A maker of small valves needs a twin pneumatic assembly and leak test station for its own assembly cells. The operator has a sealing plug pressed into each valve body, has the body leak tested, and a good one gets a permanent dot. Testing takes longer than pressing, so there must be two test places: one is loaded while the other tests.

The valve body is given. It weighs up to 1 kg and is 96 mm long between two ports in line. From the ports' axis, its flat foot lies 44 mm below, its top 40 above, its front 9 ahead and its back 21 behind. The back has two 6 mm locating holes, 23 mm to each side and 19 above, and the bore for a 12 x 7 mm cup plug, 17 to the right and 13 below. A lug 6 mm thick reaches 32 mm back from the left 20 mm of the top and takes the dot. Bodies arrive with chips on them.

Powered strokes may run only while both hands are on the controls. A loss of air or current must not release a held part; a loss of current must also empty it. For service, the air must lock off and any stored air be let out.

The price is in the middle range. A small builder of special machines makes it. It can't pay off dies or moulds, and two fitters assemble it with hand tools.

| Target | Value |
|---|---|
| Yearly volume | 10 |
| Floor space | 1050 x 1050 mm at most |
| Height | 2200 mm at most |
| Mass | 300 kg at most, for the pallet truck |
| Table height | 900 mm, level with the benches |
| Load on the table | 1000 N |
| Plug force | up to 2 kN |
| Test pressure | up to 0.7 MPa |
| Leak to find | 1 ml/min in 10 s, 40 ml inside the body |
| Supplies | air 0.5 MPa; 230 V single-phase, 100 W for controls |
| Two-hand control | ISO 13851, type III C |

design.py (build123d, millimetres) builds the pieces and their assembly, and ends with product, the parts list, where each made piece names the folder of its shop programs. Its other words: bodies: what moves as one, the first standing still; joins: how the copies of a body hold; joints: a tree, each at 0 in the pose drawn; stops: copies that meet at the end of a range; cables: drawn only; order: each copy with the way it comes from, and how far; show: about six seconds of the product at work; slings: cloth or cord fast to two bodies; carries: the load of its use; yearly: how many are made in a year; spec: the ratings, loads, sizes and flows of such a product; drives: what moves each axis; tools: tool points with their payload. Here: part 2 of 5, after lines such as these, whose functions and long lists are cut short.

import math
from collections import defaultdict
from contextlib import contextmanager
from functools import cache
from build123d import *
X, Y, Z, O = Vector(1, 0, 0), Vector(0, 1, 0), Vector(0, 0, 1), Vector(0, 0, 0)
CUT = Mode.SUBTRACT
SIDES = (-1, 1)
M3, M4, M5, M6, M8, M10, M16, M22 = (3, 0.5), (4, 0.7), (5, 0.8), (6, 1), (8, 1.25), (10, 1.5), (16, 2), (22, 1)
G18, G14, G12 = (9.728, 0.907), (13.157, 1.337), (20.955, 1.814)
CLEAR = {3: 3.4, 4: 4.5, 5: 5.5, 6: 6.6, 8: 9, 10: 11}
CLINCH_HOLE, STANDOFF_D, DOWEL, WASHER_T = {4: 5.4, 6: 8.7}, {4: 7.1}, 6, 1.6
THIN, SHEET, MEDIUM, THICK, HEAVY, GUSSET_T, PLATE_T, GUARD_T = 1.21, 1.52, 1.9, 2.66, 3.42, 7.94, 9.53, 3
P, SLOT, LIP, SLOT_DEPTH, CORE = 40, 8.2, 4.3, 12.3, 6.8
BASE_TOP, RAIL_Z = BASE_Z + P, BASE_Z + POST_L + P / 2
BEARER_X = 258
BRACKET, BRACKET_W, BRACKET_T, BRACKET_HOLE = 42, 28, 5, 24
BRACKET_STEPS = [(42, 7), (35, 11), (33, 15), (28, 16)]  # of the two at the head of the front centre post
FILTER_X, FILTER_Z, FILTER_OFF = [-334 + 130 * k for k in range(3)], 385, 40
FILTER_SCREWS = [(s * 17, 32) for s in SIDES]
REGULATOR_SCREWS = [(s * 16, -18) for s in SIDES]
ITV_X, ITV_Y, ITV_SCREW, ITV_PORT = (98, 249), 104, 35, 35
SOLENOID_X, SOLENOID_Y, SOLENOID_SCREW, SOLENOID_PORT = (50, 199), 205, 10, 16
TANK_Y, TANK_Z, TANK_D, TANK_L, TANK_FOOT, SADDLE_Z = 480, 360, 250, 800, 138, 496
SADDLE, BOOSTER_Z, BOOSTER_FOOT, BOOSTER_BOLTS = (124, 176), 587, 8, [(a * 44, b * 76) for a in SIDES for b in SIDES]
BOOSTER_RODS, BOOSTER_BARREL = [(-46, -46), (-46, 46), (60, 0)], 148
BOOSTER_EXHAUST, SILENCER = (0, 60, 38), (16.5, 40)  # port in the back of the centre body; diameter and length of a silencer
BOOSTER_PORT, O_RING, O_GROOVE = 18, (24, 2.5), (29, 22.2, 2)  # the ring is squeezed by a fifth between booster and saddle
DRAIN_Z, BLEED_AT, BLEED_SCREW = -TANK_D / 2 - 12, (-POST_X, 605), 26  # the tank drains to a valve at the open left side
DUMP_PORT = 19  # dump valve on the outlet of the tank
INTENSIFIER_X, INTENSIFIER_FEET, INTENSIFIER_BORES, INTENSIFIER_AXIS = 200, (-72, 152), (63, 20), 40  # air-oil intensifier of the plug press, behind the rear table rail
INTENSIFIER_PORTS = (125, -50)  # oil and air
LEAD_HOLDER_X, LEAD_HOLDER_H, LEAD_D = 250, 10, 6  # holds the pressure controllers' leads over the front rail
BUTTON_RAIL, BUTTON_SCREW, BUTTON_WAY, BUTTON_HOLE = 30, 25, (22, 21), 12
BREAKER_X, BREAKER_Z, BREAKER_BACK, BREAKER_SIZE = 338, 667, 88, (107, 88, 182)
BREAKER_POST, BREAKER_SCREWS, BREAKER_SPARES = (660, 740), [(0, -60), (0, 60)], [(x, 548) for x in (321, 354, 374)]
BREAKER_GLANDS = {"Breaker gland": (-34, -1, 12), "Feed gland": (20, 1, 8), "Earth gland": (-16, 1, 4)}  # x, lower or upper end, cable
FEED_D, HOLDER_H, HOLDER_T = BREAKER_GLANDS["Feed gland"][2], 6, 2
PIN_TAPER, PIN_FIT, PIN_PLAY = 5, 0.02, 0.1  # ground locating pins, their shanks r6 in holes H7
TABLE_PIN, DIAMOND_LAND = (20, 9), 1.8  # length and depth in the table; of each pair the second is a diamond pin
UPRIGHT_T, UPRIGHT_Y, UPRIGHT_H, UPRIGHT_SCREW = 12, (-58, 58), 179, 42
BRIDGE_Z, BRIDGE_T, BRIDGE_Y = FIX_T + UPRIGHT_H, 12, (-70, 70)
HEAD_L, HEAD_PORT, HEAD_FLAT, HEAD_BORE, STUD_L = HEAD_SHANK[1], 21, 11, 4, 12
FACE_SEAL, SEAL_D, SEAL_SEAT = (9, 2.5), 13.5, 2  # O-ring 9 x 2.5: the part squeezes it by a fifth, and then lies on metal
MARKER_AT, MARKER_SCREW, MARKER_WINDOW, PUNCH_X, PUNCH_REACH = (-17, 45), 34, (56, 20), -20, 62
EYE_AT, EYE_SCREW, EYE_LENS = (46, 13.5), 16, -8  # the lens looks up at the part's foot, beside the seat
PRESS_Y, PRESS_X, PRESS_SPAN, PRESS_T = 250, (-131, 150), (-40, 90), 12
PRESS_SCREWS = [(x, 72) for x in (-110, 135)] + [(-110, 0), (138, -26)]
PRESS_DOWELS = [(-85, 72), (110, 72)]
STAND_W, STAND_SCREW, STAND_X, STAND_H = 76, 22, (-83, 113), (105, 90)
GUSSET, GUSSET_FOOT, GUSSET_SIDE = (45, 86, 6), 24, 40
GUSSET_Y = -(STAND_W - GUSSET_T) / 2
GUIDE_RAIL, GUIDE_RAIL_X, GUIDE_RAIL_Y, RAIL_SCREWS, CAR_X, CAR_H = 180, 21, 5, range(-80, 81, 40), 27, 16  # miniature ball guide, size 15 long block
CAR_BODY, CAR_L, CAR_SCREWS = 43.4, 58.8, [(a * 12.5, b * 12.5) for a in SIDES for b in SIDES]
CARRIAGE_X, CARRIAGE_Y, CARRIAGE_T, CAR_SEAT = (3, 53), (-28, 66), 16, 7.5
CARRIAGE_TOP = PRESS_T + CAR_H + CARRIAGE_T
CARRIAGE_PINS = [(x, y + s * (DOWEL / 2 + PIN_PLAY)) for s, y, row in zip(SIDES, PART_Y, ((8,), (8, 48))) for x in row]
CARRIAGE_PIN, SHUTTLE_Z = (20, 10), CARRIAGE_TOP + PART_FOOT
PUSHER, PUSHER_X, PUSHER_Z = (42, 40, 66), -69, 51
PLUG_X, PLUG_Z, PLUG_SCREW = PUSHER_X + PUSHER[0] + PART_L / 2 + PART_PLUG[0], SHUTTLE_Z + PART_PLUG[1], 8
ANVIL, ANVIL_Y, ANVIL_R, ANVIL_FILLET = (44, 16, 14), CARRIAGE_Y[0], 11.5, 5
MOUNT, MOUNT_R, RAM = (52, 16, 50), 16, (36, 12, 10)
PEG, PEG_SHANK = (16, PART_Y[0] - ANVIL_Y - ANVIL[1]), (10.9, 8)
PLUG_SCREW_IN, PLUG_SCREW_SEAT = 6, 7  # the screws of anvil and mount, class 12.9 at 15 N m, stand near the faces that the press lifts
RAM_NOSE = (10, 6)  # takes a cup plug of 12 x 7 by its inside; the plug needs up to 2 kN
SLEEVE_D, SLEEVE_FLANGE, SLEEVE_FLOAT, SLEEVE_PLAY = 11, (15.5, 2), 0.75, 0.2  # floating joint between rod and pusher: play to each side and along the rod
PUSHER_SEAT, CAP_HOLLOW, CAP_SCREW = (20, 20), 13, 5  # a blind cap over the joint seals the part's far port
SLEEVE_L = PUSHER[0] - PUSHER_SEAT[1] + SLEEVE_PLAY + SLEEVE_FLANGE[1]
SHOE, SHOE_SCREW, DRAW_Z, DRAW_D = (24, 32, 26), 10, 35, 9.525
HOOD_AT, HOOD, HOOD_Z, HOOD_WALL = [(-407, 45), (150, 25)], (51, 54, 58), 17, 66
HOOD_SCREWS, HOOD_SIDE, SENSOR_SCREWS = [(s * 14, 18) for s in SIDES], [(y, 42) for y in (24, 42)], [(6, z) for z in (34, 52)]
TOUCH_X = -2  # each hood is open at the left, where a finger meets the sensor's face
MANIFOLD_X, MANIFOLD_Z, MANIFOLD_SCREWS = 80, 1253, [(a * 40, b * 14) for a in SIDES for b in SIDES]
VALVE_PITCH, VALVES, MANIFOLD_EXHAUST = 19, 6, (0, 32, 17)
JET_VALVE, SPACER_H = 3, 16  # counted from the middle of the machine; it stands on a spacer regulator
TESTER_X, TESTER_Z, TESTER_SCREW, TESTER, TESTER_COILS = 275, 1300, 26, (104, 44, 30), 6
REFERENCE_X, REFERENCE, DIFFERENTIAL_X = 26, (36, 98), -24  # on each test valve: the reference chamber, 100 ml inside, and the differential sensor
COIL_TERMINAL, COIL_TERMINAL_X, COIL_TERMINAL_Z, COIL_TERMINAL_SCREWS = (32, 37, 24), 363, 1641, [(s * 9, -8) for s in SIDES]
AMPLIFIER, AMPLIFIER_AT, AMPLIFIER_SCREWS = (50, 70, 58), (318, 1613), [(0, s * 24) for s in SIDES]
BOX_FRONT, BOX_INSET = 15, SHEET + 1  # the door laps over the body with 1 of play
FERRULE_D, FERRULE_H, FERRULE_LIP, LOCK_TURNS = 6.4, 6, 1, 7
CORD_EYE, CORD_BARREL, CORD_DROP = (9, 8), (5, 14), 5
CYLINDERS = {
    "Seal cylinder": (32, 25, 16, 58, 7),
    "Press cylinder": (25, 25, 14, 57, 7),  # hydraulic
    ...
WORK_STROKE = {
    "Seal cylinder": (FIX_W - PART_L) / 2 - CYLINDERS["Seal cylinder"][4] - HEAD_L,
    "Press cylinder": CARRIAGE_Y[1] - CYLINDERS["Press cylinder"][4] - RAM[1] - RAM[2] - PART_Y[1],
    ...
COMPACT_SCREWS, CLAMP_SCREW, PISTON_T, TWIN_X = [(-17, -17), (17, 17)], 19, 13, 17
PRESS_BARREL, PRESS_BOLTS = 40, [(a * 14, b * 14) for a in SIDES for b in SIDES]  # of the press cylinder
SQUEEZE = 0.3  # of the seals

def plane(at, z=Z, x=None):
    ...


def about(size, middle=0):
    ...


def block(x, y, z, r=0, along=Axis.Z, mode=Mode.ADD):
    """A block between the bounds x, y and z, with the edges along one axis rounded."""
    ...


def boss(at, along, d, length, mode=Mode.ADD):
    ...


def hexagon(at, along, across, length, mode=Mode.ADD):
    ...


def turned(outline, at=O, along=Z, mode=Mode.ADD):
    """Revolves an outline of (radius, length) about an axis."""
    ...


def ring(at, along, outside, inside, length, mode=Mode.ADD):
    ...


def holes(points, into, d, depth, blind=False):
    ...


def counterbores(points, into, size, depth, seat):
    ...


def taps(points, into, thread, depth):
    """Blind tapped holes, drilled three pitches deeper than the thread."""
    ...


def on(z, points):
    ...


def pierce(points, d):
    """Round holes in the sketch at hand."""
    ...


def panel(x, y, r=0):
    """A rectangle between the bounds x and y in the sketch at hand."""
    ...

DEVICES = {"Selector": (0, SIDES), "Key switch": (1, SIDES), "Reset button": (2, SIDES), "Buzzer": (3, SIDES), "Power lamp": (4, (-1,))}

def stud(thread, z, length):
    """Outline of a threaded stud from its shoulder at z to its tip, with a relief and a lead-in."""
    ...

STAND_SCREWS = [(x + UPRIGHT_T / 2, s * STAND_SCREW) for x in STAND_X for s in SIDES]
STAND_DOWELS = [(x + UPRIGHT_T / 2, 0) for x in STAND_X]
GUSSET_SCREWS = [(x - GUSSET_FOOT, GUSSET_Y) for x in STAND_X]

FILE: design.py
def make_press_base():
    with BuildPart() as base:
        with BuildSketch():
            panel(PRESS_X, PRESS_SPAN)
            pierce(PRESS_SCREWS, CLEAR[8])
            pierce(PRESS_DOWELS + STAND_DOWELS, DOWEL)
        extrude(amount=PRESS_T)
        counterbores(on(0, STAND_SCREWS), Z, 6, PRESS_T, 7)
        counterbores(on(0, GUSSET_SCREWS), Z, 4, PRESS_T, 5)
        taps([(GUIDE_RAIL_X + x, GUIDE_RAIL_Y, PRESS_T) for x in RAIL_SCREWS], -Z, M3, 7)
    return base.part


def stand(height):
    """An upright of the press, drawn lying: x along the machine's depth, y up, z to the right."""
    block(about(STAND_W), (0, height), (0, UPRIGHT_T))
    taps([(s * STAND_SCREW, 0, UPRIGHT_T / 2) for s in SIDES], Y, M6, 18)
    holes([(0, 0, UPRIGHT_T / 2)], Y, DOWEL, 12, blind=True)
    holes([(GUSSET_Y, GUSSET_SIDE, 0)], Z, CLEAR[4], UPRIGHT_T)


def make_cylinder_stand():
    axis = SHUTTLE_Z - PRESS_T
    with BuildPart() as piece:
        stand(STAND_H[0])
        holes([(0, axis, 0)], Z, 19, UPRIGHT_T)
        holes([(x, axis + y, 0) for x, y in COMPACT_SCREWS], Z, M5[0], UPRIGHT_T)
    return piece.part


def make_port_stand():
    with BuildPart() as piece:
        stand(STAND_H[1])
        holes([(0, SHUTTLE_Z - PRESS_T, 0)], Z, G18[0], UPRIGHT_T)
        holes([(0, SHUTTLE_Z - PRESS_T, 0)], Z, SEAL_D, SEAL_SEAT)  # seat of the face seal
    return piece.part


def make_gusset():
    foot, height, land = GUSSET
    with BuildPart() as gusset:
        with BuildSketch():
            Polygon((0, 0), (0, height), (-land, height), (-foot, land), (-foot, 0), align=None)
        extrude(amount=GUSSET_T / 2, both=True)
        taps([(-GUSSET_FOOT, 0, 0)], Y, M4, 11)
        taps([(0, GUSSET_SIDE, 0)], -X, M4, 11)
    return gusset.part


def make_pusher():
    """Drawn with z along the shuttle's travel and y up."""
    (length, width, height), axis = PUSHER, SHUTTLE_Z - PUSHER_Z
    with BuildPart() as pusher:
        with BuildSketch():
            panel(about(width), (0, height), 2)
        extrude(amount=length)
        holes([(0, axis, length)], -Z, SLEEVE_D + 2 * SLEEVE_FLOAT, length)
        holes([(0, axis, length)], -Z, *PUSHER_SEAT)
        holes([(width / 2, axis, length - CAP_SCREW)], -X, M4[0], width / 2)
        taps([(s * SHOE_SCREW, 0, SHOE[0] / 2) for s in SIDES], Y, M4, 13)
    return pusher.part


def make_pusher_sleeve():
    """Screwed tight to the piston rod, it leaves the pusher free between the rod's end and its flange, so that only the ball guide steers the shuttle."""
    r, bore, (wide, t), length = SLEEVE_D / 2, 8.5 / 2, SLEEVE_FLANGE, SLEEVE_L
    with BuildPart() as sleeve:
        turned([(bore, 0), (r - 0.4, 0), (r, 0.4), (r, length - t), (wide / 2, length - t), (wide / 2, length - 0.3), (wide / 2 - 0.3, length), (bore, length)])
    return sleeve.part


def make_pusher_cap():
    """A blind cup: its rim stands on z = 0, round the sleeve's flange, and its closed end carries a face seal."""
    r, length = PUSHER_SEAT[0] / 2 - 0.1, PUSHER_SEAT[1]
    with BuildPart() as cap:
        turned([(0, 0), (r - 0.3, 0), (r, 0.3), (r, length - 0.3), (r - 0.3, length), (0, length)])
        holes([O], Z, SLEEVE_FLANGE[0] + 2 * SLEEVE_FLOAT, CAP_HOLLOW)
        holes([Z * length], -Z, SEAL_D, SEAL_SEAT)
    return cap.part


def make_pusher_shoe():
    length, width, height = SHOE
    with BuildPart() as shoe:
        with BuildSketch():
            panel((0, length), about(width))
        extrude(amount=height)
        counterbores([(length / 2, s * SHOE_SCREW, 0) for s in SIDES], Z, 4, height, 6)
        counterbores([(0, 0, DRAW_Z - PUSHER_Z + height)], X, 5, length, 6)
    return shoe.part


DRAW_L = CARRIAGE_X[0] - PUSHER_X - SHOE[0]


def make_draw_spacer():
    r, bore = DRAW_D / 2, CLEAR[5] / 2
    with BuildPart() as spacer:
        turned([(bore, 0), (r - 0.3, 0), (r, 0.3), (r, DRAW_L - 0.3), (r - 0.3, DRAW_L), (bore, DRAW_L)])
    return spacer.part


MOUNT_Y = CARRIAGE_Y[1] - MOUNT[1]
PLUG_SCREWS = [(PLUG_X + s * PLUG_SCREW, y) for s in SIDES for y in (ANVIL_Y + ANVIL[1] - PLUG_SCREW_IN, MOUNT_Y + PLUG_SCREW_IN)]
CARRIAGE_SCREWS = [(CAR_X + x, GUIDE_RAIL_Y + y) for x, y in CAR_SCREWS]


def make_carriage():
    with BuildPart() as carriage:
        with BuildSketch():
            panel(CARRIAGE_X, CARRIAGE_Y)
            pierce(CARRIAGE_PINS, DOWEL)
        extrude(amount=CARRIAGE_T)
        counterbores(on(CARRIAGE_T, CARRIAGE_SCREWS), -Z, 3, CARRIAGE_T, CAR_SEAT)
        counterbores(on(0, PLUG_SCREWS), Z, 6, CARRIAGE_T, PLUG_SCREW_SEAT)
        taps([(CARRIAGE_X[0], 0, DRAW_Z - CARRIAGE_TOP + CARRIAGE_T)], X, M5, 16)
    return carriage.part


def make_anvil(grinding_stock=0):
    """Drawn lying: y up, its working face on z = 0."""
    width, t, foot = ANVIL
    axis = PLUG_Z - CARRIAGE_TOP
    with BuildPart() as anvil:
        with BuildSketch(Plane.XY.offset(-grinding_stock)) as outline:
            panel(about(width), (0, foot))
            panel(about(2 * ANVIL_R), (0, axis))
            with Locations((0, axis)):
                Circle(ANVIL_R)
            fillet([v for v in outline.vertices() if abs(v.Y - foot) < 0.01 and abs(v.X) < width / 3], ANVIL_FILLET)
            fillet([v for v in outline.vertices() if abs(v.Y - foot) < 0.01 and abs(v.X) > width / 2 - 0.01], 3)
        extrude(amount=t + grinding_stock)
        counterbores([(0, axis, -grinding_stock)], Z, 6, t + grinding_stock, PEG_SHANK[1] + 0.5 + grinding_stock)
        taps([(s * PLUG_SCREW, 0, PLUG_SCREW_IN) for s in SIDES], Y, M6, 12.5)
    return anvil.part


def make_anvil_peg():
    """Backs the part in line with the ram; its chamfer leads the part in from above, and its shank lies in the anvil."""
    (r, t), (shank, length), bore = (PEG[0] / 2, PEG[1]), (PEG_SHANK[0] / 2, PEG_SHANK[1]), M6[0] / 2
    with BuildPart() as peg:
        turned([(bore, -length), (shank - 0.5, -length), (shank, 0.5 - length), (shank, 0), (r - 0.3, 0), (r, 0.3), (r, t - 1.5), (r - 1.5, t), (bore, t)])
    return peg.part


def make_press_mount():
    """Drawn lying: y up, z toward the anvil."""
    width, t, height = MOUNT
    axis = PLUG_Z - CARRIAGE_TOP
    with BuildPart() as mount:
        with BuildSketch() as outline:
            panel(about(width), (0, height))
            fillet(outline.vertices().group_by(Axis.Y)[-1], MOUNT_R)
            pierce([(0, axis)], 17)
            pierce([(x, axis + y) for x, y in PRESS_BOLTS], M5[0])
        extrude(amount=t)
        taps([(s * PLUG_SCREW, 0, t - PLUG_SCREW_IN) for s in SIDES], Y, M6, 12.5)
    return mount.part


def make_press_ram():
    """Its face lies on z = 0, and meets the part's back when the plug is flush."""
    (d, t, neck), nose, reach = RAM, RAM_NOSE[0] / 2 - 0.05, RAM_NOSE[1]
    with BuildPart() as ram:
        turned([(0, -reach), (nose - 1, -reach), (nose, 1 - reach), (nose, 0), (d / 2 - 1, 0), (d / 2, 1), (d / 2, t - 0.5), (d / 2 - 0.5, t), (7, t), (7, t + neck), *stud(M8, t + neck, STUD_L)])
    return ram.part


# ---------------------------------------------------------------- standard parts

CAP_HEAD = {3: (5.5, 2.5), 4: (7, 3), 5: (8.5, 4), 6: (10, 5), 8: (13, 6)}
BUTTON_HEAD = {3: (5.7, 1.65, 2), 4: (7.6, 2.2, 2.5), 5: (9.5, 2.75, 3), 6: (10.5, 3.3, 4), 8: (14, 4.4, 5)}
STANDARD = {"Cap screw": "ISO4762", "High-tensile screw": "ISO4762", "Button screw": "ISO7380", "Flat screw": "ISO10642", "Hex bolt": "ISO4017"}


@cache
def make_screw(kind, d, length):
    r, lead = d / 2, min(0.12 * d, 0.6)
    shank = [(0, -length), (r - lead, -length), (r, lead - length)]
    with BuildPart() as screw:
        if kind == "Cap screw":
            head, key = CAP_HEAD[d]
            turned([*shank, (r, 0), (head / 2, 0), (head / 2, 0.9 * d), (head / 2 - 0.1 * d, d), (0, d)])
            hexagon(Z * d, -Z, key, 0.55 * d, CUT)
        elif kind == "Button screw":
            head, high, key = BUTTON_HEAD[d]
            turned([*shank, (r, 0), (head / 2, 0), (head / 2, 0.15 * high), (0.45 * head, 0.42 * high), (0.35 * head, 0.76 * high), (0.24 * head, high), (0, high)])
            hexagon(Z * high, -Z, key, 0.6 * high, CUT)
        elif kind == "Flat screw":
            turned([*shank, (r, -0.62 * d), (1.12 * d, 0), (0, 0)])
            hexagon(O, -Z, BUTTON_HEAD[d][2], 0.4 * d, CUT)
        else:
            turned([*shank, (r, 0), (0, 0)])
            hexagon(O, Z, 1.6 * d, 0.64 * d)
    return screw.part


def make_nut(d, across, height):
    with BuildPart() as nut:
        hexagon(O, Z, across, height)
        edge = 0.08 * across
        turned([(d / 2, 0), (across / 2, 0), (across / 2 + edge, 0.06 * across), (across / 2 + edge, height - 0.06 * across), (across / 2, height), (d / 2, height)], mode=Mode.INTERSECT)
    return nut.part


def make_ring(outside, inside, length):
    with BuildPart() as piece:
        ring(O, Z, outside, inside, length)
    return piece.part


def make_dowel(length):
    r = DOWEL / 2
    with BuildPart() as dowel:
        turned([(0, 0), (r - 0.6, 0), (r, 0.6), (r, length - 0.6), (r - 0.6, length), (0, length)])
    return dowel.part


def make_locating_pin(length, seated):
    """Its shank, from z = 0, is pressed in; its tapered head is a slip fit."""
    r = DOWEL / 2
    shank, head = r + PIN_FIT / 2, r - PIN_FIT / 2
    with BuildPart() as pin:
        turned([(0, 0), (r - 0.3, 0), (shank, 1), (shank, seated), (head, seated), (head, length - PIN_TAPER), (r / 2, length), (0, length)])
    return pin.part


def make_diamond_pin(length, seated):
    """A locating pin whose head is relieved along x, and bears on two lands."""
    r = DOWEL / 2
    with BuildPart() as pin:
        add(make_locating_pin(length, seated))
        with BuildSketch(Plane.XY.offset(seated)):
            Rectangle(2 * DOWEL, 2 * DOWEL)
            Polygon((-0.8 * r, 0), (-DIAMOND_LAND / 2, -0.95 * r), (0, -DOWEL / 1.5), (DIAMOND_LAND / 2, -0.95 * r),
                    (0.8 * r, 0), (DIAMOND_LAND / 2, 0.95 * r), (0, DOWEL / 1.5), (-DIAMOND_LAND / 2, 0.95 * r), align=None, mode=CUT)
        extrude(amount=length, mode=CUT)
    return pin.part


def make_set_screw(d, length):
    r = d / 2
    with BuildPart() as screw:
        turned([(0, -length), (r - 0.5, -length), (r, 0.5 - length), (r, 0), (0, 0)])
        hexagon(O, -Z, r, d, CUT)
    return screw.part


def make_o_ring(inside, cord):
    with BuildPart() as seal:
        Torus((inside + cord) / 2, cord / 2)
    return seal.part


def make_cable_gland():
    with BuildPart() as gland:
        boss(O, -Z, 16, 8)
        hexagon(O, Z, 19, 3.5)
        turned([(0, 3.5), (7.6, 3.5), (7.6, 5.5), (10.6, 5.5), (10.6, 19), (10, 21), (7.6, 25), (0, 25)])
        holes([Z * 25], -Z, FEED_D, 33)
    return gland.part


def make_clinch_nut(d, outside, height):
    with BuildPart() as nut:
        turned([(d / 2, -0.9), (CLINCH_HOLE[d] / 2, -0.9), (CLINCH_HOLE[d] / 2, 0), (outside / 2, 0), (outside / 2, height), (d / 2, height)])
    return nut.part


# ---------------------------------------------------------------- bought units

def female(thread, at, into, depth):
    return {"male": False, "d": thread[0], "pitch": thread[1], "from": tuple(Vector(at)), "to": tuple(Vector(at) + into * depth)}


def male(thread, at, along, length):
    return {**female(thread, at, along, length), "male": True}


def cylinder_ports(kind):
    """Where the rod end's and the head end's port open, and which way they face."""
    _, stroke, _, length, _ = CYLINDERS[kind]
    if kind == "Clamp cylinder":
        return [(16, 14, -22), (16, 14, 8 - length)], X
    if kind == "Marker cylinder":
        return [(0, 12, -42), (0, 12, 8 - length)], Y
    boss_top = 24 if kind == "Press cylinder" else 27
    return [(0, boss_top, -10.5), (0, boss_top, 7.5 - length)], Y


def port_threads(kind, thread, depth):
    points, out = cylinder_ports(kind)
    return [female(thread, at, -out, depth) for at in points]


def through(thread, half, z=0, depth=10):
    return [female(thread, (s * half, 0, z), X * -s, depth) for s in SIDES]


LOCK_THREAD = FERRULE_H - FERRULE_LIP - LOCK_TURNS * M4[1]

THREADS = {
    "Slot nut": [female(M6, Z * -1.3, -Z, 7)],
    "Levelling foot": [male(M16, Z * 30, Z, 145)],
    "Tank": [female(M10, (x, y, SADDLE_Z - TANK_Z), -Z, 18) for x, y in BOOSTER_BOLTS] + through(G12, TANK_L / 2 + 8, depth=14) + [female(G14, Z * DRAIN_Z, Z, 10)],
    "Booster body": [female(G14, (10, -60, 38), Y, 11), female(G14, BOOSTER_EXHAUST, -Y, 11)],
    "Silencer": [male(G14, O, -Z, 8)],
    "Safety valve": [male(G12, O, -Z, 12)],
    "Tank bush": [male(G12, O, -Z, 12), female(G14, Z * 8, -Z, 10)],
    "Filter head": through(G14, 26.5),
    "Shut-off valve": [male(G14, X * -32, -X, 8), female(G14, X * 22, -X, 10)],
    "Regulator body": through(G14, 27),
    "Regulator bracket": [female(M5, (x, FILTER_OFF, z), -Y, 7) for x, z in REGULATOR_SCREWS],
    "Pressure controller base": through(G14, 25, ITV_PORT),
    "Supply valve body": through(G14, 20, SOLENOID_PORT) + [female(M4, (0, s * SOLENOID_SCREW, 0), Z, 8) for s in SIDES],
    "Dump valve body": [male(G14, O, -Z, 8), female(G14, (15, 0, DUMP_PORT), -X, 10), female(M5, (0, 15, DUMP_PORT), -Y, 5)],
    "Inlet coupling": [male(G14, O, -Z, 8)],
    "Straight fitting": [male(G14, O, -Z, 8)],
    "Elbow stud": [male(G14, O, -Z, 8)],
    "Brass elbow": [male(G14, O, -Z, 8)],
    "Small elbow": [male(M5, O, -Z, 3.5)],
    "Small fitting": [male(M5, O, -Z, 3.5)],
    "Throttle": [male(G18, O, -Z, 5)],
    "Meter-in throttle": [male(G18, O, -Z, 5)],
    "Hose elbow": [male(G18, O, -Z, 5)],
    "Intensifier": [female(G18, (x, d / 2, INTENSIFIER_AXIS), -Y, 6.5) for x, d in zip(INTENSIFIER_PORTS, (40, 75))],
    "Small throttle": [male(M5, O, -Z, 3.5)],
    "Pressure sensor": [male(M5, O, -Z, 4)],
    "Pressure switch": [male(M5, O, -Z, 4)],
    "Coupling socket": [male(G18, O, -Z, 7)],
    "Master fitting": [male(G18, O, -Z, 7)],
    "Seal cylinder barrel": port_threads("Seal cylinder", G18, 6.5),
    "Press cylinder barrel": port_threads("Press cylinder", G18, 6.5),
    "Shuttle cylinder barrel": port_threads("Shuttle cylinder", G18, 6.5),
    "Clamp cylinder barrel": [female(M5, (0, s * CLAMP_SCREW, 0), -Z, 10) for s in SIDES] + port_threads("Clamp cylinder", M5, 4.5),
    "Marker cylinder barrel": [female(M4, (s * MARKER_SCREW, 0, 0), -Z, 10) for s in SIDES] + port_threads("Marker cylinder", M5, 4.5),
    "Seal cylinder rod": [female(M8, Z * CYLINDERS["Seal cylinder"][4], -Z, 13)],
    "Press cylinder rod": [female(M8, Z * CYLINDERS["Press cylinder"][4], -Z, 13)],
    "Shuttle cylinder rod": [female(M8, Z * CYLINDERS["Shuttle cylinder"][4], -Z, 13)],
    "Clamp cylinder rod": [male(M8, Z * CYLINDERS["Clamp cylinder"][4], Z, 32)],
    "Marker cylinder rod": [female(M5, (-PUNCH_X, 0, BRIDGE_T), -Z, 10)],
    "Knob": [female(M6, O, Z, 15)],
    "Guide block": [female(M3, (x, y, CAR_H), -Z, 4.5) for x, y in CAR_SCREWS],
    "Start sensor": [female(M4, (x, HOOD[1] + 1, z), -Y, 11) for x, z in SENSOR_SCREWS] + [female(M4, (HOOD[0] / 2 - SHEET, y, z), -X, 10) for y, z in HOOD_SIDE],
    "Stop box base": [female(M4, (s * BUTTON_SCREW, 0, 0), Z, 10) for s in SIDES],
    "Start box base": [female(M4, (s * BUTTON_SCREW, 0, 0), Z, 10) for s in SIDES],
    "Breaker case": [female(M5, (x, z, 0), Z, 10) for x, z in BREAKER_SCREWS],
    "Manifold": [female(M4, (x, y, 0), Z, 10) for x, y in MANIFOLD_SCREWS] + [female(G14, MANIFOLD_EXHAUST, -Y, 11)],
    "Test valve body": [female(M4, (s * TESTER_SCREW, 0, 0), Z, 10) for s in SIDES],
    "Coil terminal": [female(M4, (x, y, 0), Z, 8) for x, y in COIL_TERMINAL_SCREWS],
    "Leak amplifier": [female(M4, (x, y, 0), Z, 8) for x, y in AMPLIFIER_SCREWS],
    "Cord eye": [female(M4, O, -Y, CORD_EYE[1])],
    "Lock screw": [male(M4, Z * LOCK_THREAD, -Z, LOCK_THREAD + BOX_INSET + 2 * SHEET)],
    "Ring nut": [female(M22, O, Z, 7)],
    **{name: [male(M22, O, -Z, 14)] for name in DEVICES},
}


def threads(piece):
    """Draws a bought piece's listed threads."""
    for thread in THREADS[piece]:
        run = Vector(thread["to"]) - Vector(thread["from"])
        boss(thread["from"], run.normalized(), thread["d"], run.length, Mode.ADD if thread["male"] else CUT)


def make_slot_nut():
    """A hammer nut: dropped into the slot and turned a quarter; two spring plungers then keep it where it is put, also in an upright slot."""
    with BuildPart() as nut:
        boss(Z * -LIP, -Z, 14.5, 4)
        block(about(7.8), about(16), (-10, 0), mode=Mode.INTERSECT)
        boss(Z * -LIP, Z, 7.7, 3)
        for s in SIDES:
            turned([(0, 0), (1.5, 0), (1.5, 1.75), (0.6, 2.57), (0, 2.57)], (0, s * 5.2, -LIP - 4), -Z)
        threads("Slot nut")
    return nut.part


def make_corner_bracket():
    with BuildPart() as bracket:
        with BuildSketch(Plane.XZ):
            with BuildLine():
                Polyline((BRACKET_T + 2, BRACKET), (0, BRACKET), (0, 1.5), (1.5, 0), (BRACKET, 0), (BRACKET, BRACKET_T + 2))
                SagittaArc((BRACKET, BRACKET_T + 2), (BRACKET_T + 2, BRACKET), 4)
            make_face()
        extrude(amount=BRACKET_W / 2, both=True)
        block((BRACKET_T, BRACKET), about(BRACKET_W - 7), (BRACKET_T, BRACKET), mode=CUT)
        holes([X * BRACKET_HOLE], Z, CLEAR[6], BRACKET_T)
        holes([Z * BRACKET_HOLE], X, CLEAR[6], BRACKET_T)
    return bracket.part

def make_stepped_bracket():
    inner = BRACKET_STEPS[-1]
    with BuildPart() as bracket:
        with BuildSketch(Plane.XZ):
            with BuildLine():
                Polyline(*[(z, x) for x, z in reversed(BRACKET_STEPS)], (0, BRACKET), (0, 1.5), (1.5, 0), (BRACKET, 0), *BRACKET_STEPS)
                SagittaArc(inner, inner[::-1], 1.2)
            make_face()
        extrude(amount=BRACKET_W / 2, both=True)
        block((BRACKET_T, BRACKET), about(BRACKET_W - 7), (BRACKET_T, BRACKET), mode=CUT)
        holes([X * BRACKET_HOLE], Z, CLEAR[6], BRACKET_T)
        holes([Z * BRACKET_HOLE], X, CLEAR[6], BRACKET_T)
    return bracket.part


def make_end_cap():
    with BuildPart() as cap:
        block(about(P), about(P), (0, 3), r=2)
        boss(O, -Z, CORE + 0.04, 8)
    return cap.part


def make_levelling_foot():
    with BuildPart() as foot:
        turned([(0, 0), (29, 0), (30, 1), (30, 6), (27, 9), (13, 19), (0, 19)])
        hexagon(Z * 19, Z, 22, 11)
        threads("Levelling foot")
    return foot.part


def make_tank():
    r, straight, wall, floor, saddle = TANK_D / 2, TANK_L / 2 - 62, 3.2, BASE_TOP - TANK_Z, SADDLE_Z - TANK_Z

    def vessel(radius, mode):
        with BuildSketch() as section:
            Rectangle(2 * straight, 2 * radius)
            with Locations((-straight, 0), (straight, 0)):
                Ellipse(62 - r + radius, radius)
            split(bisect_by=Plane.ZX)
        revolve(section.sketch, Axis.X, mode=mode)

    with BuildPart() as tank:
        vessel(r, Mode.ADD)
        with BuildPart():  # name plate
            boss(X * -238, X, TANK_D + 2, 72)
            block(about(TANK_L), (-42, 0), (100, TANK_D), mode=Mode.INTERSECT)
        block(about(SADDLE[0]), about(SADDLE[1]), (80, saddle), r=5)
        for s in SIDES:
            boss((-SADDLE[0] / 2, s * SADDLE[1] / 2, math.sqrt(r**2 - SADDLE[1] ** 2 / 4)), X, 7, SADDLE[0])  # the saddle's weld bead
            turned([(r - 1, -4), (r + 1.5, -1.5), (r + 1.5, 1.5), (r - 1, 4)], X * s * (straight - 8), X)  # weld bead
            boss(X * s * (TANK_L / 2 - 8), X * s, 36, 16)
            block(about(4, s * (BEARER_X - 18)), about(200), (floor, -70))
            block(about(40, s * BEARER_X), about(2 * TANK_FOOT + 22), (floor, floor + 5), r=4)
            holes([(s * BEARER_X, b * TANK_FOOT, floor) for b in SIDES], Z, CLEAR[6] + 0.4, 5)
        boss(Z * DRAIN_Z, Z, 22, 14)
        vessel(r - wall, CUT)
        threads("Tank")
        holes([Z * DRAIN_Z], Z, 8, 20)
        holes([Z * saddle], -Z, BOOSTER_PORT, 20)
        ring(Z * saddle, -Z, *O_GROOVE, CUT)
    return tank.part


def make_booster_body():
    foot = SADDLE_Z - BOOSTER_Z
    with BuildPart() as body:
        block(about(60), about(120), (foot + 12, 60), r=6, along=Axis.X)
        block(about(60), (40, 68), about(26), r=6, along=Axis.X)
        block(about(SADDLE[0] - 12), about(SADDLE[1] - 2), (foot, foot + BOOSTER_FOOT), r=6)
        block(about(56), about(70), (foot, foot + 20))
        block(about(12, 24), (-42, -32), (60, 92))
        holes(on(foot, BOOSTER_BOLTS), Z, CLEAR[10], BOOSTER_FOOT)
        holes([X * -30], X, 20.1, 60)
        holes([Z * foot], Z, BOOSTER_PORT, 50)
        for s in SIDES:
            holes([(s * 30, 0, z) for z in (-30, 30)], X * -s, 14, 18)  # check valves' seats
        threads("Booster body")
    return body.part


def make_booster_barrel():
    """A barrel with its end cover, tie rods and nuts, from the centre body outward."""
    cover = (BOOSTER_BARREL, BOOSTER_BARREL + 10)
    with BuildPart() as barrel:
        ring(O, Z, 107, 100, BOOSTER_BARREL)
        block(about(116), about(116), cover, r=9)
        block((40, 71), about(26), cover, r=9)
        for x, y in BOOSTER_RODS:
            boss((x, y, 0), Z, 10, cover[1] + 13)
            hexagon((x, y, cover[1]), Z, 16, 9)
    return barrel.part


def make_booster_pipe():
    """Leads the driving air from the centre body to an end cover."""
    with BuildPart() as pipe:
        ring(O, Z, 9, 7, BOOSTER_BARREL)
    return pipe.part


def make_booster_pistons():
    with BuildPart() as pistons:
        boss(X * -110, X, 20, 220)
        for s in SIDES:
            turned([(0, 0), (49.5, 0), (49.5, 8), (50, 9), (50, 15), (49.5, 16), (49.5, 24), (0, 24)], X * s * 86, X * s)
            hexagon(X * s * 110, X * s, 22, 9)
    return pistons.part


def fluted(at, along, d, length, count):
    """Finger flutes round a knob."""
    for k in range(count):
        boss(Vector(at) + plane(at, along).x_dir.rotate(Axis(O, along), 360 * k / count) * (d / 2 + 0.06 * d), along, 0.2 * d, length, CUT)


def make_booster_knob():
    with BuildPart() as knob:
        turned([(0, 0), (24, 0), (24, 14), (18, 30), (20, 32), (20, 68), (17, 71), (0, 71)])
        fluted(Z * 36, Z, 40, 36, 10)
    return knob.part


def make_gauge_case(d):
    with BuildPart() as case:
        turned([(0, 0), (d / 2 - 2, 0), (d / 2, 2), (d / 2, 18), (d / 2 - 2, 18), (d / 2 - 2, 14), (0, 14)])
        boss(Z * 14, Z, 4, 3.5)
        with BuildSketch(Plane.XY.offset(16)):
            Polygon((3, 2.5), (-0.34 * d, -0.14 * d), (4, 0.5), align=None)  # pointer
        extrude(amount=1)
    return case.part


def make_gauge_dial(d):
    with BuildPart() as dial:
        ring(Z * 14, Z, d - 4, 4, 1.5)
        with BuildSketch(Plane.XY.offset(15.5)):
            with PolarLocations(d / 2 - 4.5, 11, -45, 297):
                Rectangle(3, 0.6)
        extrude(amount=-0.4, mode=CUT)
    return dial.part


def make_safety_valve():
    with BuildPart() as valve:
        hexagon(O, Z, 24, 9)
        turned([(0, 9), (9, 9), (9, 28), (5, 32), (0, 32)])
        threads("Safety valve")
    return valve.part


def make_tank_bush():
    with BuildPart() as bush:
        hexagon(O, Z, 24, 8)
        threads("Tank bush")
        holes([Z * 8], -Z, 9, 20)
    return bush.part


def make_filter_head():
    with BuildPart() as head:
        block(about(53), about(53), (-24, 16), r=9)
        chamfer(head.edges().group_by(Axis.Z)[-1], 2)
        turned([(0, -24), (26, -24), (26, -39), (24.5, -41), (0, -41)])
        block(about(28), (-26.5, -25.7), (-16, 6), r=3, along=Axis.Y, mode=CUT)  # front panel
        ring(Z * -24, -Z, 54, 50.4, 0.8, CUT)  # seam to the bowl's collar
        block(about(18), (-28, -23), (-57, -36), r=4, along=Axis.Y)  # bowl's lock button
        threads("Filter head")
        holes([X * -26.5], X, 9, 53)
    return head.part


def make_filter_bowl():
    with BuildPart() as bowl:
        turned([(22.5, -41), (21, -116), (17, -126), (10, -129), (4, -129), (4, -126), (9, -126), (15, -123), (18.5, -115), (20, -41)])
    return bowl.part


def make_filter_element():
    with BuildPart() as element:
        turned([(0, -41), (12, -41), (12, -58), (17, -60), (17, -63), (8, -66), (8, -70), (14, -71), (13, -116), (3.5, -120), (3.5, -129), (0, -129)])
    return element.part


def make_filter_drain():
    with BuildPart() as drain:
        turned([(0, -129), (11, -129), (11, -133), (9.5, -134), (9.5, -141), (7.5, -142), (7.5, -154), (8.5, -154), (8.5, -157), (5, -157), (5, -146), (0, -146)])
    return drain.part


def make_filter_bracket():
    with BuildPart() as bracket:
        block(about(48), (FILTER_OFF - 2, FILTER_OFF), (16, 41), r=4, along=Axis.Y)
        block(about(38), (-8, FILTER_OFF - 1), (16, 18))
        holes([(x, FILTER_OFF, z) for x, z in FILTER_SCREWS], -Y, CLEAR[4], 2)
    return bracket.part


def make_shut_off_valve():
    with BuildPart() as valve:
        block((-18, 22), about(36), (-26, 16), r=5)
        hexagon(X * -32, X, 17, 8)
        boss(X * -26, X, 13, 8)
        boss((2, 0, 16), Z, 28, 12)
        block((-16, 20), about(8), (28, 38), r=3)
        holes([(14, -4, 33)], Y, 6, 8)  # for a padlock
        threads("Shut-off valve")
    return valve.part


def make_bleed_valve():
    """Lets the tank's water and air out through a silencer; a padlock keeps it open."""
    mouth = MOUTHS["Bleed valve"][0][0]
    with BuildPart() as valve:
        block(about(24), about(24), (0, 24), r=3)
        block(about(24), (0, BLEED_SCREW + 10), (0, 2), r=3)
        collar(Z * mouth[2], X, 13, mouth[0])
        boss((0, -12, mouth[2]), -Y, 14, 22)
        boss(Z * 24, Z, 12, 5)
        block(about(14), (-48, 7), (29, 33), r=4)
        holes([(0, -40, 29)], Z, 7, 4)
        holes([Y * BLEED_SCREW], Z, CLEAR[6], 2)
        sockets("Bleed valve", 6, 6)
    return valve.part


def make_regulator_body():
    with BuildPart() as body:
        block(about(54), about(50), (-32, 15), r=11)
        turned([(0, -44), (22, -44), (27, -40), (27, -32), (20, -32), (20, 15), (21, 15), (21, 26), (18, 30), (0, 30)])
        boss((0, -20, -15), -Y, 43, 7)
        threads("Regulator body")
    return body.part


def make_regulator_knob():
    with BuildPart() as knob:
        turned([(0, -44), (17, -44), (17, -50), (20, -51), (20, -56), (19, -81), (16.5, -84), (0, -84)])
        fluted(Z * -58, -Z, 39, 27, 10)
    return knob.part


def make_regulator_bracket():
    with BuildPart() as bracket:
        with BuildSketch(Plane.XY.offset(-46.3)):
            RegularPolygon(29, 8, major_radius=False, rotation=22.5)
            panel(about(52), (0, FILTER_OFF))
            pierce([(0, 0)], 34)
        extrude(amount=2.3)
        block(about(52), (FILTER_OFF - 2.3, FILTER_OFF), (-46.3, -8))
        for x, z in REGULATOR_SCREWS:
            boss((x, FILTER_OFF, z), -Y, 10, 7)
        threads("Regulator bracket")
    return bracket.part


def make_pressure_controller_base():
    with BuildPart() as base:
        block(about(50), about(50), (13, 58), r=5)
        holes([(0, -25, 27)], Y, 10, 8)  # exhaust
        holes([(-11, -25, 42)], Y, 4, 4)
        for s in SIDES:
            block((s * 18, s * 25), (-25, -17), (13, 26), mode=CUT)
        threads("Pressure controller base")
    return base.part


def make_pressure_controller_cover():
    with BuildPart() as cover:
        block(about(50), about(50), (58, 112), r=4)
        chamfer(cover.edges().group_by(Axis.Z)[-1], 2)
        block(about(27), (-25, -23), (75, 89), mode=CUT)
        for x in (-13, 0, 13):
            boss((x, -16, 112), Z, 7, 1.5)
        boss((0, 8, 112), Z, 14, 22)
        boss((7, 8, 134), -X, 13, 36)  # M12 plug
    return cover.part


def make_pressure_controller_display():
    with BuildPart() as display:
        block(about(27), (-24.6, -23), (75, 89))
    return display.part


def make_pressure_controller_bracket():
    with BuildPart() as bracket:
        block(about(56), about(50), (0, 13))
        block(about(84), about(50), (0, 1.6), r=4)
        block(about(52.8), about(50), (0, 11.4), mode=CUT)
        holes([X * s * ITV_SCREW for s in SIDES], Z, CLEAR[4], 1.6)
    return bracket.part


def make_supply_valve_body():
    with BuildPart() as body:
        block(about(40), about(32), (0, 28), r=4)
        block(about(34), about(34), (28, 36), r=3)
        boss(Z * 36, Z, 22, 10)
        threads("Supply valve body")
    return body.part


def make_supply_valve_coil():
    with BuildPart() as coil:
        block((-37, 28), about(40), (46, 90), r=5)
        chamfer(coil.edges().group_by(Axis.Z)[-1], 2)
        boss(Z * 90, Z, 14, 3)
        boss((-20, 20, 68), Y, 12, 8)
    return coil.part


def make_dump_valve_body():
    with BuildPart() as body:
        hexagon(O, Z, 17, 4)
        block(about(30), about(30), about(30, DUMP_PORT), r=2)
        boss((0, -15, DUMP_PORT), -Y, 16, 22)  # silencer
        threads("Dump valve body")
    return body.part


def make_dump_valve_coil():
    with BuildPart() as coil:
        block((-57, -15), about(28), about(28, DUMP_PORT), r=4, along=Axis.X)
    return coil.part


def make_intensifier():
    """Its feet lie on z = 0 and y is up: the air piston drives a ram into the oil chamber, and a spring takes it back."""
    axis, oil = Z * INTENSIFIER_AXIS, INTENSIFIER_PORTS[0]
    with BuildPart() as body:
        boss(axis - X * 40, X, 69, 80)
        for s, x in zip(SIDES, INTENSIFIER_FEET):
            block((s * 40, s * 60), about(75), about(75, INTENSIFIER_AXIS), r=6, along=Axis.X)
            block((x - s * 26, x + s * 10), about(30), (0, 5), r=4)
            block((x - s * 20, x - s * 12), about(30), (0, INTENSIFIER_AXIS))
            for b in SIDES:
                boss(axis + Vector(-40, s * 29, b * 29), X, 8, 80)  # tie rod
        block((60, oil + 15), about(40), about(40, INTENSIFIER_AXIS), r=4, along=Axis.X)
        holes([X * x for x in INTENSIFIER_FEET], Z, CLEAR[6], 5)
        threads("Intensifier")
    return body.part


def make_oil_cup():
    """Tops up the oil chamber while the ram is back."""
    with BuildPart() as cup:
        turned([(0, 0), (8, 0), (8, 6), (17, 10), (17, 56), (10, 58), (10, 66), (0, 66)], (85, 20, INTENSIFIER_AXIS), Y)
    return cup.part


# Push-in fittings: the mouth's middle and the way that the tube leaves it
MOUTHS = {
    "Straight fitting": [(Z * 20, Z)], "Elbow body": [((24, 0, 21), X)], "Brass elbow": [((20, 0, 20), X)],
    "Small elbow": [((15, 0, 8), X)], "Small fitting": [(Z * 14, Z)], "Throttle": [((20, 0, 10), X)], "Small throttle": [((17, 0, 9), X)],
    "Meter-in throttle": [((20, 0, 10), X)], "Hose elbow": [((24, 0, 10), X)],
    "Union elbow": [(X * 23, X), (Z * 23, Z)], "Union tee": [(X * -22, -X), (X * 22, X), (Z * 23, Z)], "Coupling tail": [(Z * 104, Z)],
    "Master fitting": [(Z * 51, Z)], "Branch": [(Z * 24, Z), ((-7, 0, -18), -Z), ((7, 0, -18), -Z)],
    "Manifold": [(((k - (VALVES - 1) / 2) * VALVE_PITCH, -32, z), -Y) for k in range(VALVES) for z in (10, 23)] + [((s * 72, 0, 17), X * s) for s in SIDES],
    "Test valve body": [((x, -22, 15), -Y) for x in (-24, -8, 8, 24)], "Bleed valve": [((24, 0, 12), X)],
}


def sockets(piece, tube, depth=7):
    for at, out in MOUTHS[piece]:
        holes([at], -out, tube + 0.2, depth)


def make_straight_fitting():
    with BuildPart() as fitting:
        hexagon(O, Z, 17, 13)
        turned([(0, 13), (7.5, 13), (7.5, 17), (6.5, 17), (6.5, 18.5), (8, 18.5), (8, 20), (0, 20)])
        threads("Straight fitting")
        sockets("Straight fitting", 10)
        holes([Z * 20], -Z, 8, 28)
    return fitting.part


def make_elbow_stud():
    with BuildPart() as stud_end:
        hexagon(O, Z, 17, 8)
        boss(Z * 8, Z, 13, 3)
        threads("Elbow stud")
        holes([Z * 11], -Z, 8, 19)
    return stud_end.part


def collar(at, along, d, length):
    """A push-in socket's barrel and release ring."""
    r = d / 2
    turned([(0, 0), (r, 0), (r, length - 3.5), (0.85 * r, length - 3.5), (0.85 * r, length - 1.5), (r - 0.3, length - 1.5), (r - 0.3, length), (0, length)], at, along)


def make_elbow_body():
    with BuildPart() as elbow:
        turned([(0, 11), (9, 11), (9, 28), (7, 30.5), (0, 30.5)])
        collar(Z * 21, X, 17, 24)
        sockets("Elbow body", 10)
    return elbow.part


def make_brass_elbow():
    with BuildPart() as elbow:
        hexagon(O, Z, 15, 7)
        turned([(0, 7), (6, 7), (6, 12), (8, 13), (8, 26), (6, 28), (0, 28)])
        collar(Z * 20, X, 13, 20)
        threads("Brass elbow")
        sockets("Brass elbow", 6, 6)
    return elbow.part


def make_union(piece):
    with BuildPart() as union:
        block(about(18), about(18), about(18), r=5, along=Axis.Y)
        for at, out in MOUTHS[piece]:
            collar(O, out, 17, at.length)
        sockets(piece, 10)
    return union.part


def make_inlet_coupling():
    with BuildPart() as coupling:
        hexagon(O, Z, 17, 7)
        turned([(0, 7), (7, 7), (7, 14), (11, 16), (11, 38), (8, 41), (0, 41)])
        turned([(0, 0), (9.5, 0), (9.5, 20), (6, 20), (6, 40), (5, 41), (5, 44), (6, 45), (5.5, 55), (0, 55)], Z * 30, X)
        hexagon((20, 0, 30), X, 17, 9)
        threads("Inlet coupling")
        holes([(55, 0, 30)], -X, 7, 58)
        holes([Z * -8], Z, 8, 41)
    return coupling.part


def make_small_elbow():
    with BuildPart() as elbow:
        hexagon(O, Z, 8, 3)
        boss(Z * 3, Z, 9.5, 10)
        collar(Z * 8, X, 9, 15)
        threads("Small elbow")
        sockets("Small elbow", 6, 6)
        holes([Z * -3.5], Z, 2.5, 12.5)
        holes([(15, 0, 8)], -X, 2.4, 15)
    return elbow.part


def make_small_fitting():
    with BuildPart() as fitting:
        hexagon(O, Z, 10, 5)
        collar(Z * 5, Z, 10, 9)
        threads("Small fitting")
        sockets("Small fitting", 6, 6)
        holes([Z * 14], -Z, 2.5, 17.5)
    return fitting.part


def make_hose_elbow():
    """A banjo with a ferrule, for the oil hose."""
    mouth = Vector(MOUTHS["Hose elbow"][0][0])
    with BuildPart() as elbow:
        boss(O, Z, 15, 17)
        hexagon(Z * 17, Z, 14, 5)
        boss(Z * mouth.Z, X, 10, mouth.X)
        threads("Hose elbow")
        sockets("Hose elbow", 6, 6)
        holes([Z * -5], Z, 4, mouth.Z + 7)
        holes([mouth], -X, 3, mouth.X)
    return elbow.part


def make_throttle(piece, d):
    """A speed controller: banjo body, lock nut and needle knob."""
    mouth = Vector(MOUTHS[piece][0][0])
    with BuildPart() as throttle:
        hexagon(O, Z, d - 2, 3)
        boss(Z * 3, Z, d, 13)
        hexagon(Z * 16, Z, 0.55 * d, 3)
        turned([(0, 19), (2, 19), (2, 22), (0.3 * d, 22), (0.3 * d, 26), (0, 26)])
        collar(Z * mouth.Z, X, d - 1.5, mouth.X)
        threads(piece)
        sockets(piece, 6, 6)
    return throttle.part


def make_pressure_sensor():
    with BuildPart() as sensor:
        hexagon(O, Z, 14, 6)
        turned([(0, 6), (6, 6), (6, 22), (4, 24), (0, 24)])
        threads("Pressure sensor")
    return sensor.part


def make_coupling_socket():
    with BuildPart() as socket:
        hexagon(O, Z, 17, 9)
        turned([(3, 9), (7, 9), (7, 19), (9.5, 20), (9.5, 36), (8, 37), (8, 46), (6, 53), (3, 53)])
        threads("Coupling socket")
        holes([Z * -7], Z, 6, 20)
    return socket.part


def make_coupling_plug():
    with BuildPart() as plug:
        turned([(3, 53), (7, 53), (7, 62), (6, 63), (6, 84), (3, 84)])
    return plug.part


def make_coupling_tail():
    with BuildPart() as tail:
        hexagon(Z * 84, Z, 12, 12)
        collar(Z * 96, Z, 11, 8)
        sockets("Coupling tail", 6)
        holes([Z * 84], Z, 4, 20)
    return tail.part


def make_master_fitting():
    with BuildPart() as fitting:
        hexagon(O, Z, 14, 8)
        boss(Z * 8, Z, 13, 22)
        hexagon(Z * 30, Z, 12, 13)
        collar(Z * 43, Z, 11, 8)
        threads("Master fitting")
        sockets("Master fitting", 6)
        holes([Z * -7], Z, 4, 58)
    return fitting.part


def make_branch():
    with BuildPart() as branch:
        block(about(28), about(17), about(16), r=6)
        collar(O, Z, 17, 24)
        for s in SIDES:
            collar(X * s * 7, -Z, 12, 18)
        holes([Z * 24], -Z, 10.2, 7)
        holes([(s * 7, 0, -18) for s in SIDES], Z, 6.2, 7)
    return branch.part


def make_silencer():
    """A porous cup on a threaded stem"""
    d, length = SILENCER
    with BuildPart() as silencer:
        hexagon(O, Z, 14, 4)
        turned([(0, 4), (d / 2, 4), (d / 2, length - 1), (d / 2 - 1, length), (0, length)])
        threads("Silencer")
        holes([Z * (length - 4)], -Z, 8, length + 4)
    return silencer.part


def make_blanking_plug(tube, depth):
    r = tube / 2 + 0.1
    with BuildPart() as plug:
        turned([(0, -depth), (r, -depth), (r, 0), (r + 1, 0), (r + 1, 14), (0, 14)])
    return plug.part


def make_manifold():
    with BuildPart() as manifold:
        block(about(144), about(64), (0, 33), r=2)
        sockets("Manifold", 6)
        for at, out in MOUTHS["Manifold"][-2:]:
            holes([at], -out, 10.2, 3)
        threads("Manifold")
    return manifold.part


def make_solenoid_valve():
    with BuildPart() as valve:
        block(about(18), (-32, 32), (33, 59), r=2, along=Axis.Y)
        for s in SIDES:
            block(about(15), (s * 32, s * 66), (35, 57), r=2, along=Axis.Y)
            boss((0, s * 20, 59), Z, 5, 1.5)  # manual override, which also lets trapped air go
    return valve.part


def make_jet_regulator():
    with BuildPart() as spacer:
        block(about(18), (-32, 44), (33, 33 + SPACER_H), r=1, along=Axis.Y)
        boss((0, 44, 33 + SPACER_H / 2), Y, 12, 16)
    return spacer.part


def make_test_valve_body():
    width, depth, height = TESTER
    with BuildPart() as body:
        block(about(width), about(depth), (0, height), r=2)
        boss((-width / 2, 0, height / 2), -X, 12, 14)  # silencer of the vent valve
        sockets("Test valve body", 6)
        threads("Test valve body")
    return body.part


def make_test_valve_coils():
    width, _, height = TESTER
    with BuildPart() as coils:
        for k in range(TESTER_COILS):
            block(about(16, 17 * (k - (TESTER_COILS - 1) / 2)), about(30), (height, 62), r=3)
        block(about(width - 4), (13, 22), (44, 60))
    return coils.part


def make_reference_chamber():
    """Is filled together with the part, and then keeps the pressure that the part is compared with."""
    r, length = REFERENCE[0] / 2, REFERENCE[1]
    with BuildPart() as chamber:
        turned([(2, 0), (9, 0), (9, 6), (r + 1.5, 8), (r + 1.5, length + 12), (0, length + 12), (0, length + 10), (r, length + 10), (r, 10), (2, 10)], (REFERENCE_X, TESTER[1] / 2, 21), Y)
    return chamber.part


def make_differential_sensor():
    """Its diaphragm lies between the part's line and the reference chamber."""
    with BuildPart() as sensor:
        block(about(36, DIFFERENTIAL_X), (TESTER[1] / 2, TESTER[1] / 2 + 30), (2, TESTER[2]), r=4, along=Axis.Y)
        boss((DIFFERENTIAL_X, TESTER[1] / 2 + 30, TESTER[2] / 2), Y, 10, 8)
    return sensor.part


# ---------------------------------------------------------------- cylinders: the rod comes out along z from the mounting face

def bores(kind):
    return [X * s * TWIN_X for s in SIDES] if kind == "Marker cylinder" else [O]


def cover_length(kind):
    _, stroke, _, length, _ = CYLINDERS[kind]
    return length - 5 - PISTON_T - stroke


def switch_places(kind):
    """The two reed switches lie in separate grooves of one face: one where the piston rests, and one where the part stops it."""
    back = 5 + PISTON_T / 2 - CYLINDERS[kind][3]
    ends = (back, back + WORK_STROKE[kind])
    if kind == "Clamp cylinder":
        return [plane((s * 8, -25, z), -Y, Z) for s, z in zip(SIDES, ends)]
    if kind == "Marker cylinder":
        return [plane((s * 28, 12, z), Y, Z) for s, z in zip(SIDES, ends)]
    if kind == "Press cylinder":
        return [plane((s * 5, -PRESS_BARREL / 2, z), -Y, Z) for s, z in zip(SIDES, ends)]
    return [plane((s * 7, -22.5, z), -Y, Z) for s, z in zip(SIDES, ends)]


def make_barrel(kind):
    bore, _, _, length, _ = CYLINDERS[kind]
    span = (-length, 0)
    with BuildPart() as barrel:
        if kind == "Clamp cylinder":
            block(about(32), about(50), span, r=2)
            grooves = [(about(4, a * 8), (b * 21, b * 25)) for a in SIDES for b in SIDES]
        elif kind == "Marker cylinder":
            block(about(77), about(24), span, r=2)
            grooves = [(about(4, a * 28), (b * 8, b * 12)) for a in SIDES for b in SIDES]
        elif kind == "Press cylinder":
            half = PRESS_BARREL / 2
            block(about(PRESS_BARREL), about(PRESS_BARREL), span, r=2)
            block(about(16), (half - 2, half + 4), span, r=1.5)
            grooves = [(about(4, s * 5), (-half, 4 - half)) for s in SIDES]
            counterbores(on(-length, PRESS_BOLTS), Z, 5, length, 4)
        else:
            block(about(45), about(45), span, r=4.5)
            block(about(18), (20, 27), span, r=2)
            grooves = [((a * 18.5, a * 22.5), about(4, b * 7)) for a in SIDES for b in SIDES] + [(about(4, s * 7), (-22.5, -18.5)) for s in SIDES]
            counterbores(on(-length, COMPACT_SCREWS), Z, 5, length, 7)
        for x, y in grooves:
            block(x, y, span, mode=CUT)
        holes(bores(kind), -Z, bore, length - 5)
        threads(f"{kind} barrel")
        for thread in THREADS[f"{kind} barrel"][-2:]:
            mouth = Vector(thread["to"])
            for run in (at + Z * mouth.Z - mouth for at in bores(kind)):
                holes([mouth - run.normalized()], run.normalized(), 2.5, run.length - bore / 2 + 3)
    return barrel.part


def make_rod_cover(kind):
    bore, _, rod, _, _ = CYLINDERS[kind]
    r, inside, end = bore / 2, rod / 2 + 1.5, -cover_length(kind)
    with BuildPart() as cover:
        turned([(inside, -0.5), (r, -0.5), (r, -7), (r - 1.5, -7), (r - 1.5, end), (inside, end)])
    return cover.part


def make_rod_seal(kind):
    r = CYLINDERS[kind][2] / 2
    with BuildPart() as seal:
        turned([(r + 1.5, -1), (r + 0.4, -1), (r - SQUEEZE, -1.6), (r - SQUEEZE, -4.4), (r + 0.4, -5), (r + 1.5, -5)])
    return seal.part


def make_rod_bush(kind):
    r = CYLINDERS[kind][2] / 2
    with BuildPart() as bush:
        ring(Z * -5, -Z, 2 * r + 3, 2 * r + 0.05, cover_length(kind) - 5)
    return bush.part


def make_piston_rod(kind):
    bore, _, rod, length, out = CYLINDERS[kind]
    r, floor = bore / 2 - 0.2, 5 - length
    with BuildPart() as piston:
        for at in bores(kind):
            turned([(0, 0), (r - 2, 0), (r - 2, 3.5), (r, 3.5), (r, 4.5), (r - 2.3, 4.5), (r - 2.3, 7.5), (r, 7.5), (r, 9), (r - 1.3, 9), (r - 1.3, 12), (r, 12), (r, PISTON_T),
                    (rod / 2, PISTON_T), (rod / 2, out - floor), (0, out - floor)], at + Z * floor)
        if kind == "Marker cylinder":
            block(about(52), about(16), (out, BRIDGE_T), r=4)
        threads(f"{kind} rod")
    return piston.part


def make_piston_seal(kind):
    r, floor = CYLINDERS[kind][0] / 2, 5 - CYLINDERS[kind][3]
    with BuildPart() as seal:
        turned([(r - 2.5, 4.5), (r - 0.8, 4.5), (r + 1.5 * SQUEEZE, 5.4), (r + 1.5 * SQUEEZE, 6.6), (r - 0.8, 7.5), (r - 2.5, 7.5)], Z * floor)
    return seal.part


def make_wear_band(kind):
    bore, floor = CYLINDERS[kind][0], 5 - CYLINDERS[kind][3]
    with BuildPart() as band:
        ring(Z * (floor + 9), Z, bore - 0.06, bore - 3, 3)
    return band.part


def make_reed_switch():
    with BuildPart() as switch:
        block(about(20), about(4), (-4, 0))
        holes([X * 7], -Z, 2, 1)  # set screw
    return switch.part


def make_knob():
    with BuildPart() as knob:
        turned([(0, 0), (7.5, 0), (14, 9), (15, 11), (15, 22), (13, 25), (0, 25)])
        fluted(Z * 6, Z, 30, 20, 7)
        threads("Knob")
    return knob.part


def make_part_sensor():
    with BuildPart() as sensor:
        block(about(42), about(14), (0, 12), r=2)
        boss((EYE_LENS, 0, 12), Z, 5, 1)
        counterbores([(s * EYE_SCREW, 0, 12) for s in SIDES], -Z, 3, 12, 5)
    return sensor.part


def make_guide_rail():
    with BuildPart() as rail:
        block(about(GUIDE_RAIL), about(15), (0, 10))
        for s in SIDES:
            block(about(GUIDE_RAIL), (s * 6.3, s * 7.5), (6, 8.4), mode=CUT)
        counterbores([(x, 0, 10) for x in RAIL_SCREWS], -Z, 3, 10, 4.5)
    return rail.part


def guide_section(x):
    block(x, about(32), (4, CAR_H))
    block(x, about(15.06), (4, 10.03), mode=CUT)
    for s in SIDES:
        block(x, (s * 6.33, s * 7.6), (6.03, 8.37))


WIPER_PEGS = [(CAR_BODY / 2, s * 12, 10) for s in SIDES]  # two small screws hold each end cap


def make_guide_block():
    with BuildPart() as car:
        guide_section(about(CAR_BODY))
        threads("Guide block")
        for s in SIDES:
            holes([(s * x, y, z) for x, y, z in WIPER_PEGS], X * -s, 2, 4)
    return car.part


def make_guide_wiper():
    span = (CAR_BODY / 2, CAR_L / 2)
    with BuildPart() as wiper:
        guide_section(span)
        block(span, about(32), (CAR_H - 0.5, CAR_H), mode=CUT)
        for at in WIPER_PEGS:
            boss(at, -X, 2.04, 3.5)
    return wiper.part


def make_start_sensor():
    with BuildPart() as sensor:
        block((TOUCH_X, HOOD[0] / 2 - SHEET), (14, HOOD[1] + 1), (26, 60), r=3, along=Axis.Y)
        boss((TOUCH_X, 32, 43), -X, 24, 2)  # touch face
        threads("Start sensor")
    return sensor.part


# ---------------------------------------------------------------- electrics

def make_switch_box_base(piece):
    with BuildPart() as base:
        block(about(81), about(81), (0, 3), r=8)
        block(about(66), about(24), (3, 12))
        threads(piece)
    return base.part


def make_switch_box():
    with BuildPart() as box:
        for z, side in ((3, 81), (72, 72)):
            with BuildSketch(Plane.XY.offset(z)):
                RectangleRounded(side, side, 8)
        loft()
        fillet(box.edges().group_by(Axis.Z)[-1], 4)
        block(about(68), about(66), (3, 30), r=4, mode=CUT)
        holes([(s * BUTTON_WAY[0], 41, BUTTON_WAY[1] - HEAVY) for s in SIDES], -Y, 9, 9)
        ring((0, -41, 36), Y, 22, 20, 3.6, CUT)  # knock-out
        turned([(0, -2), (4.2, -2), (4.2, 1.5), (3, 3), (0, 3)], (24, -39.6, 16), -Y)  # cover screw
    return box.part


def make_stop_collar():
    with BuildPart() as piece:
        turned([(0, 72), (18.5, 72), (18.5, 83), (17, 85), (0, 85)])
    return piece.part


def make_stop_mushroom():
    with BuildPart() as mushroom:
        turned([(0, 85), (14, 85), (14, 94), (19.5, 95), (20, 99), (17, 102), (9, 104), (0, 104.5)])
    return mushroom.part


def make_start_guard():
    with BuildPart() as guard:
        turned([(0, 72), (26, 72), (24, 95), (22, 95), (22, 84), (0, 84)])
        block(about(7), (-27, -22), (72, 75), mode=CUT)  # drain notch
    return guard.part


def make_start_button():
    with BuildPart() as button:
        turned([(0, 84), (21, 84), (21, 94), (16, 96.5), (0, 98)])
    return button.part


def make_breaker_case():
    width, depth, height = BREAKER_SIZE
    with BuildPart() as case:
        block(about(width - 3), about(height - 3), (0, depth - 22), r=3)
        block(about(width), about(height), (depth - 22, depth), r=4)
        fillet(case.edges().group_by(Axis.Z)[-1], 2)
        threads("Breaker case")
    return case.part


def make_breaker_escutcheon():
    with BuildPart() as plate:
        block((-45, 37), (-30, 35), (BREAKER_SIZE[1], BREAKER_SIZE[1] + 2), r=2)
        boss((-37, 27, BREAKER_SIZE[1]), Z, 8, 5)  # trip lamp
    return plate.part


def make_breaker_handle():
    face = BREAKER_SIZE[1] + 2
    with BuildPart() as handle:
        turned([(0, 0), (14, 0), (13, 20), (9, 20), (9, 18), (0, 18)], (-21, 12, face))
        with BuildSketch(Plane(origin=(-21, 12, face + 8)).rotated((0, 0, -32))):
            panel((10, 56), about(17), 4)
        extrude(amount=11)
    return handle.part


def make_breaker_gland(piece):
    r = BREAKER_GLANDS[piece][2] / 2
    with BuildPart() as gland:
        hexagon(O, Z, 2 * r + 10, 4)
        turned([(r, 4), (r + 4, 4), (r + 4, 9), (r + 2, 12), (r, 12)])
        holes([O], Z, 2 * r, 4)
    return gland.part


def make_cable_holder():
    """Screwed over a slot; its tie grips the cable on the saddle beside the screw."""
    with BuildPart() as holder:
        block((-8, 18), about(16), (0, HOLDER_T), r=3)
        block((8, 18), about(12), (0, HOLDER_H))
        ring((10.5, 0, HOLDER_H + FEED_D / 2), X, FEED_D + 3, FEED_D, 5)
        holes([O], Z, CLEAR[6], HOLDER_T)
    return holder.part


def make_lead_holder():
    """Screwed over a slot; its tie grips two leads that lie one above the other, across the screw's ear."""
    r, middle = LEAD_D / 2, LEAD_HOLDER_H + LEAD_D
    with BuildPart() as holder:
        block(about(14), (-8, 16), (0, HOLDER_T), r=2)
        block(about(14), (7, 16), (0, LEAD_HOLDER_H))
        block(about(5), (7, 16), (HOLDER_T + 1, LEAD_HOLDER_H - 3), mode=CUT)  # takes the tie
        with BuildSketch(Plane.YZ):
            with Locations((11.5, middle)):
                SlotCenterToCenter(LEAD_D, 2 * r + 2.6, rotation=90)
                SlotCenterToCenter(LEAD_D, 2 * r, rotation=90, mode=CUT)
        extrude(amount=1.8, both=True)
        holes([O], Z, CLEAR[6], HOLDER_T)
    return holder.part


def make_cable_tie(width, height):
    """Pulled tight round a bundle of that size."""
    with BuildPart() as tie:
        with BuildSketch():
            RectangleRounded(width + 2, height + 2, 0.48 * height + 1)
            with Locations((0, height / 2 + 2)):
                Rectangle(5, 4)
            RectangleRounded(width, height, 0.48 * height, mode=CUT)
        extrude(amount=1.8, both=True)
    return tie.part
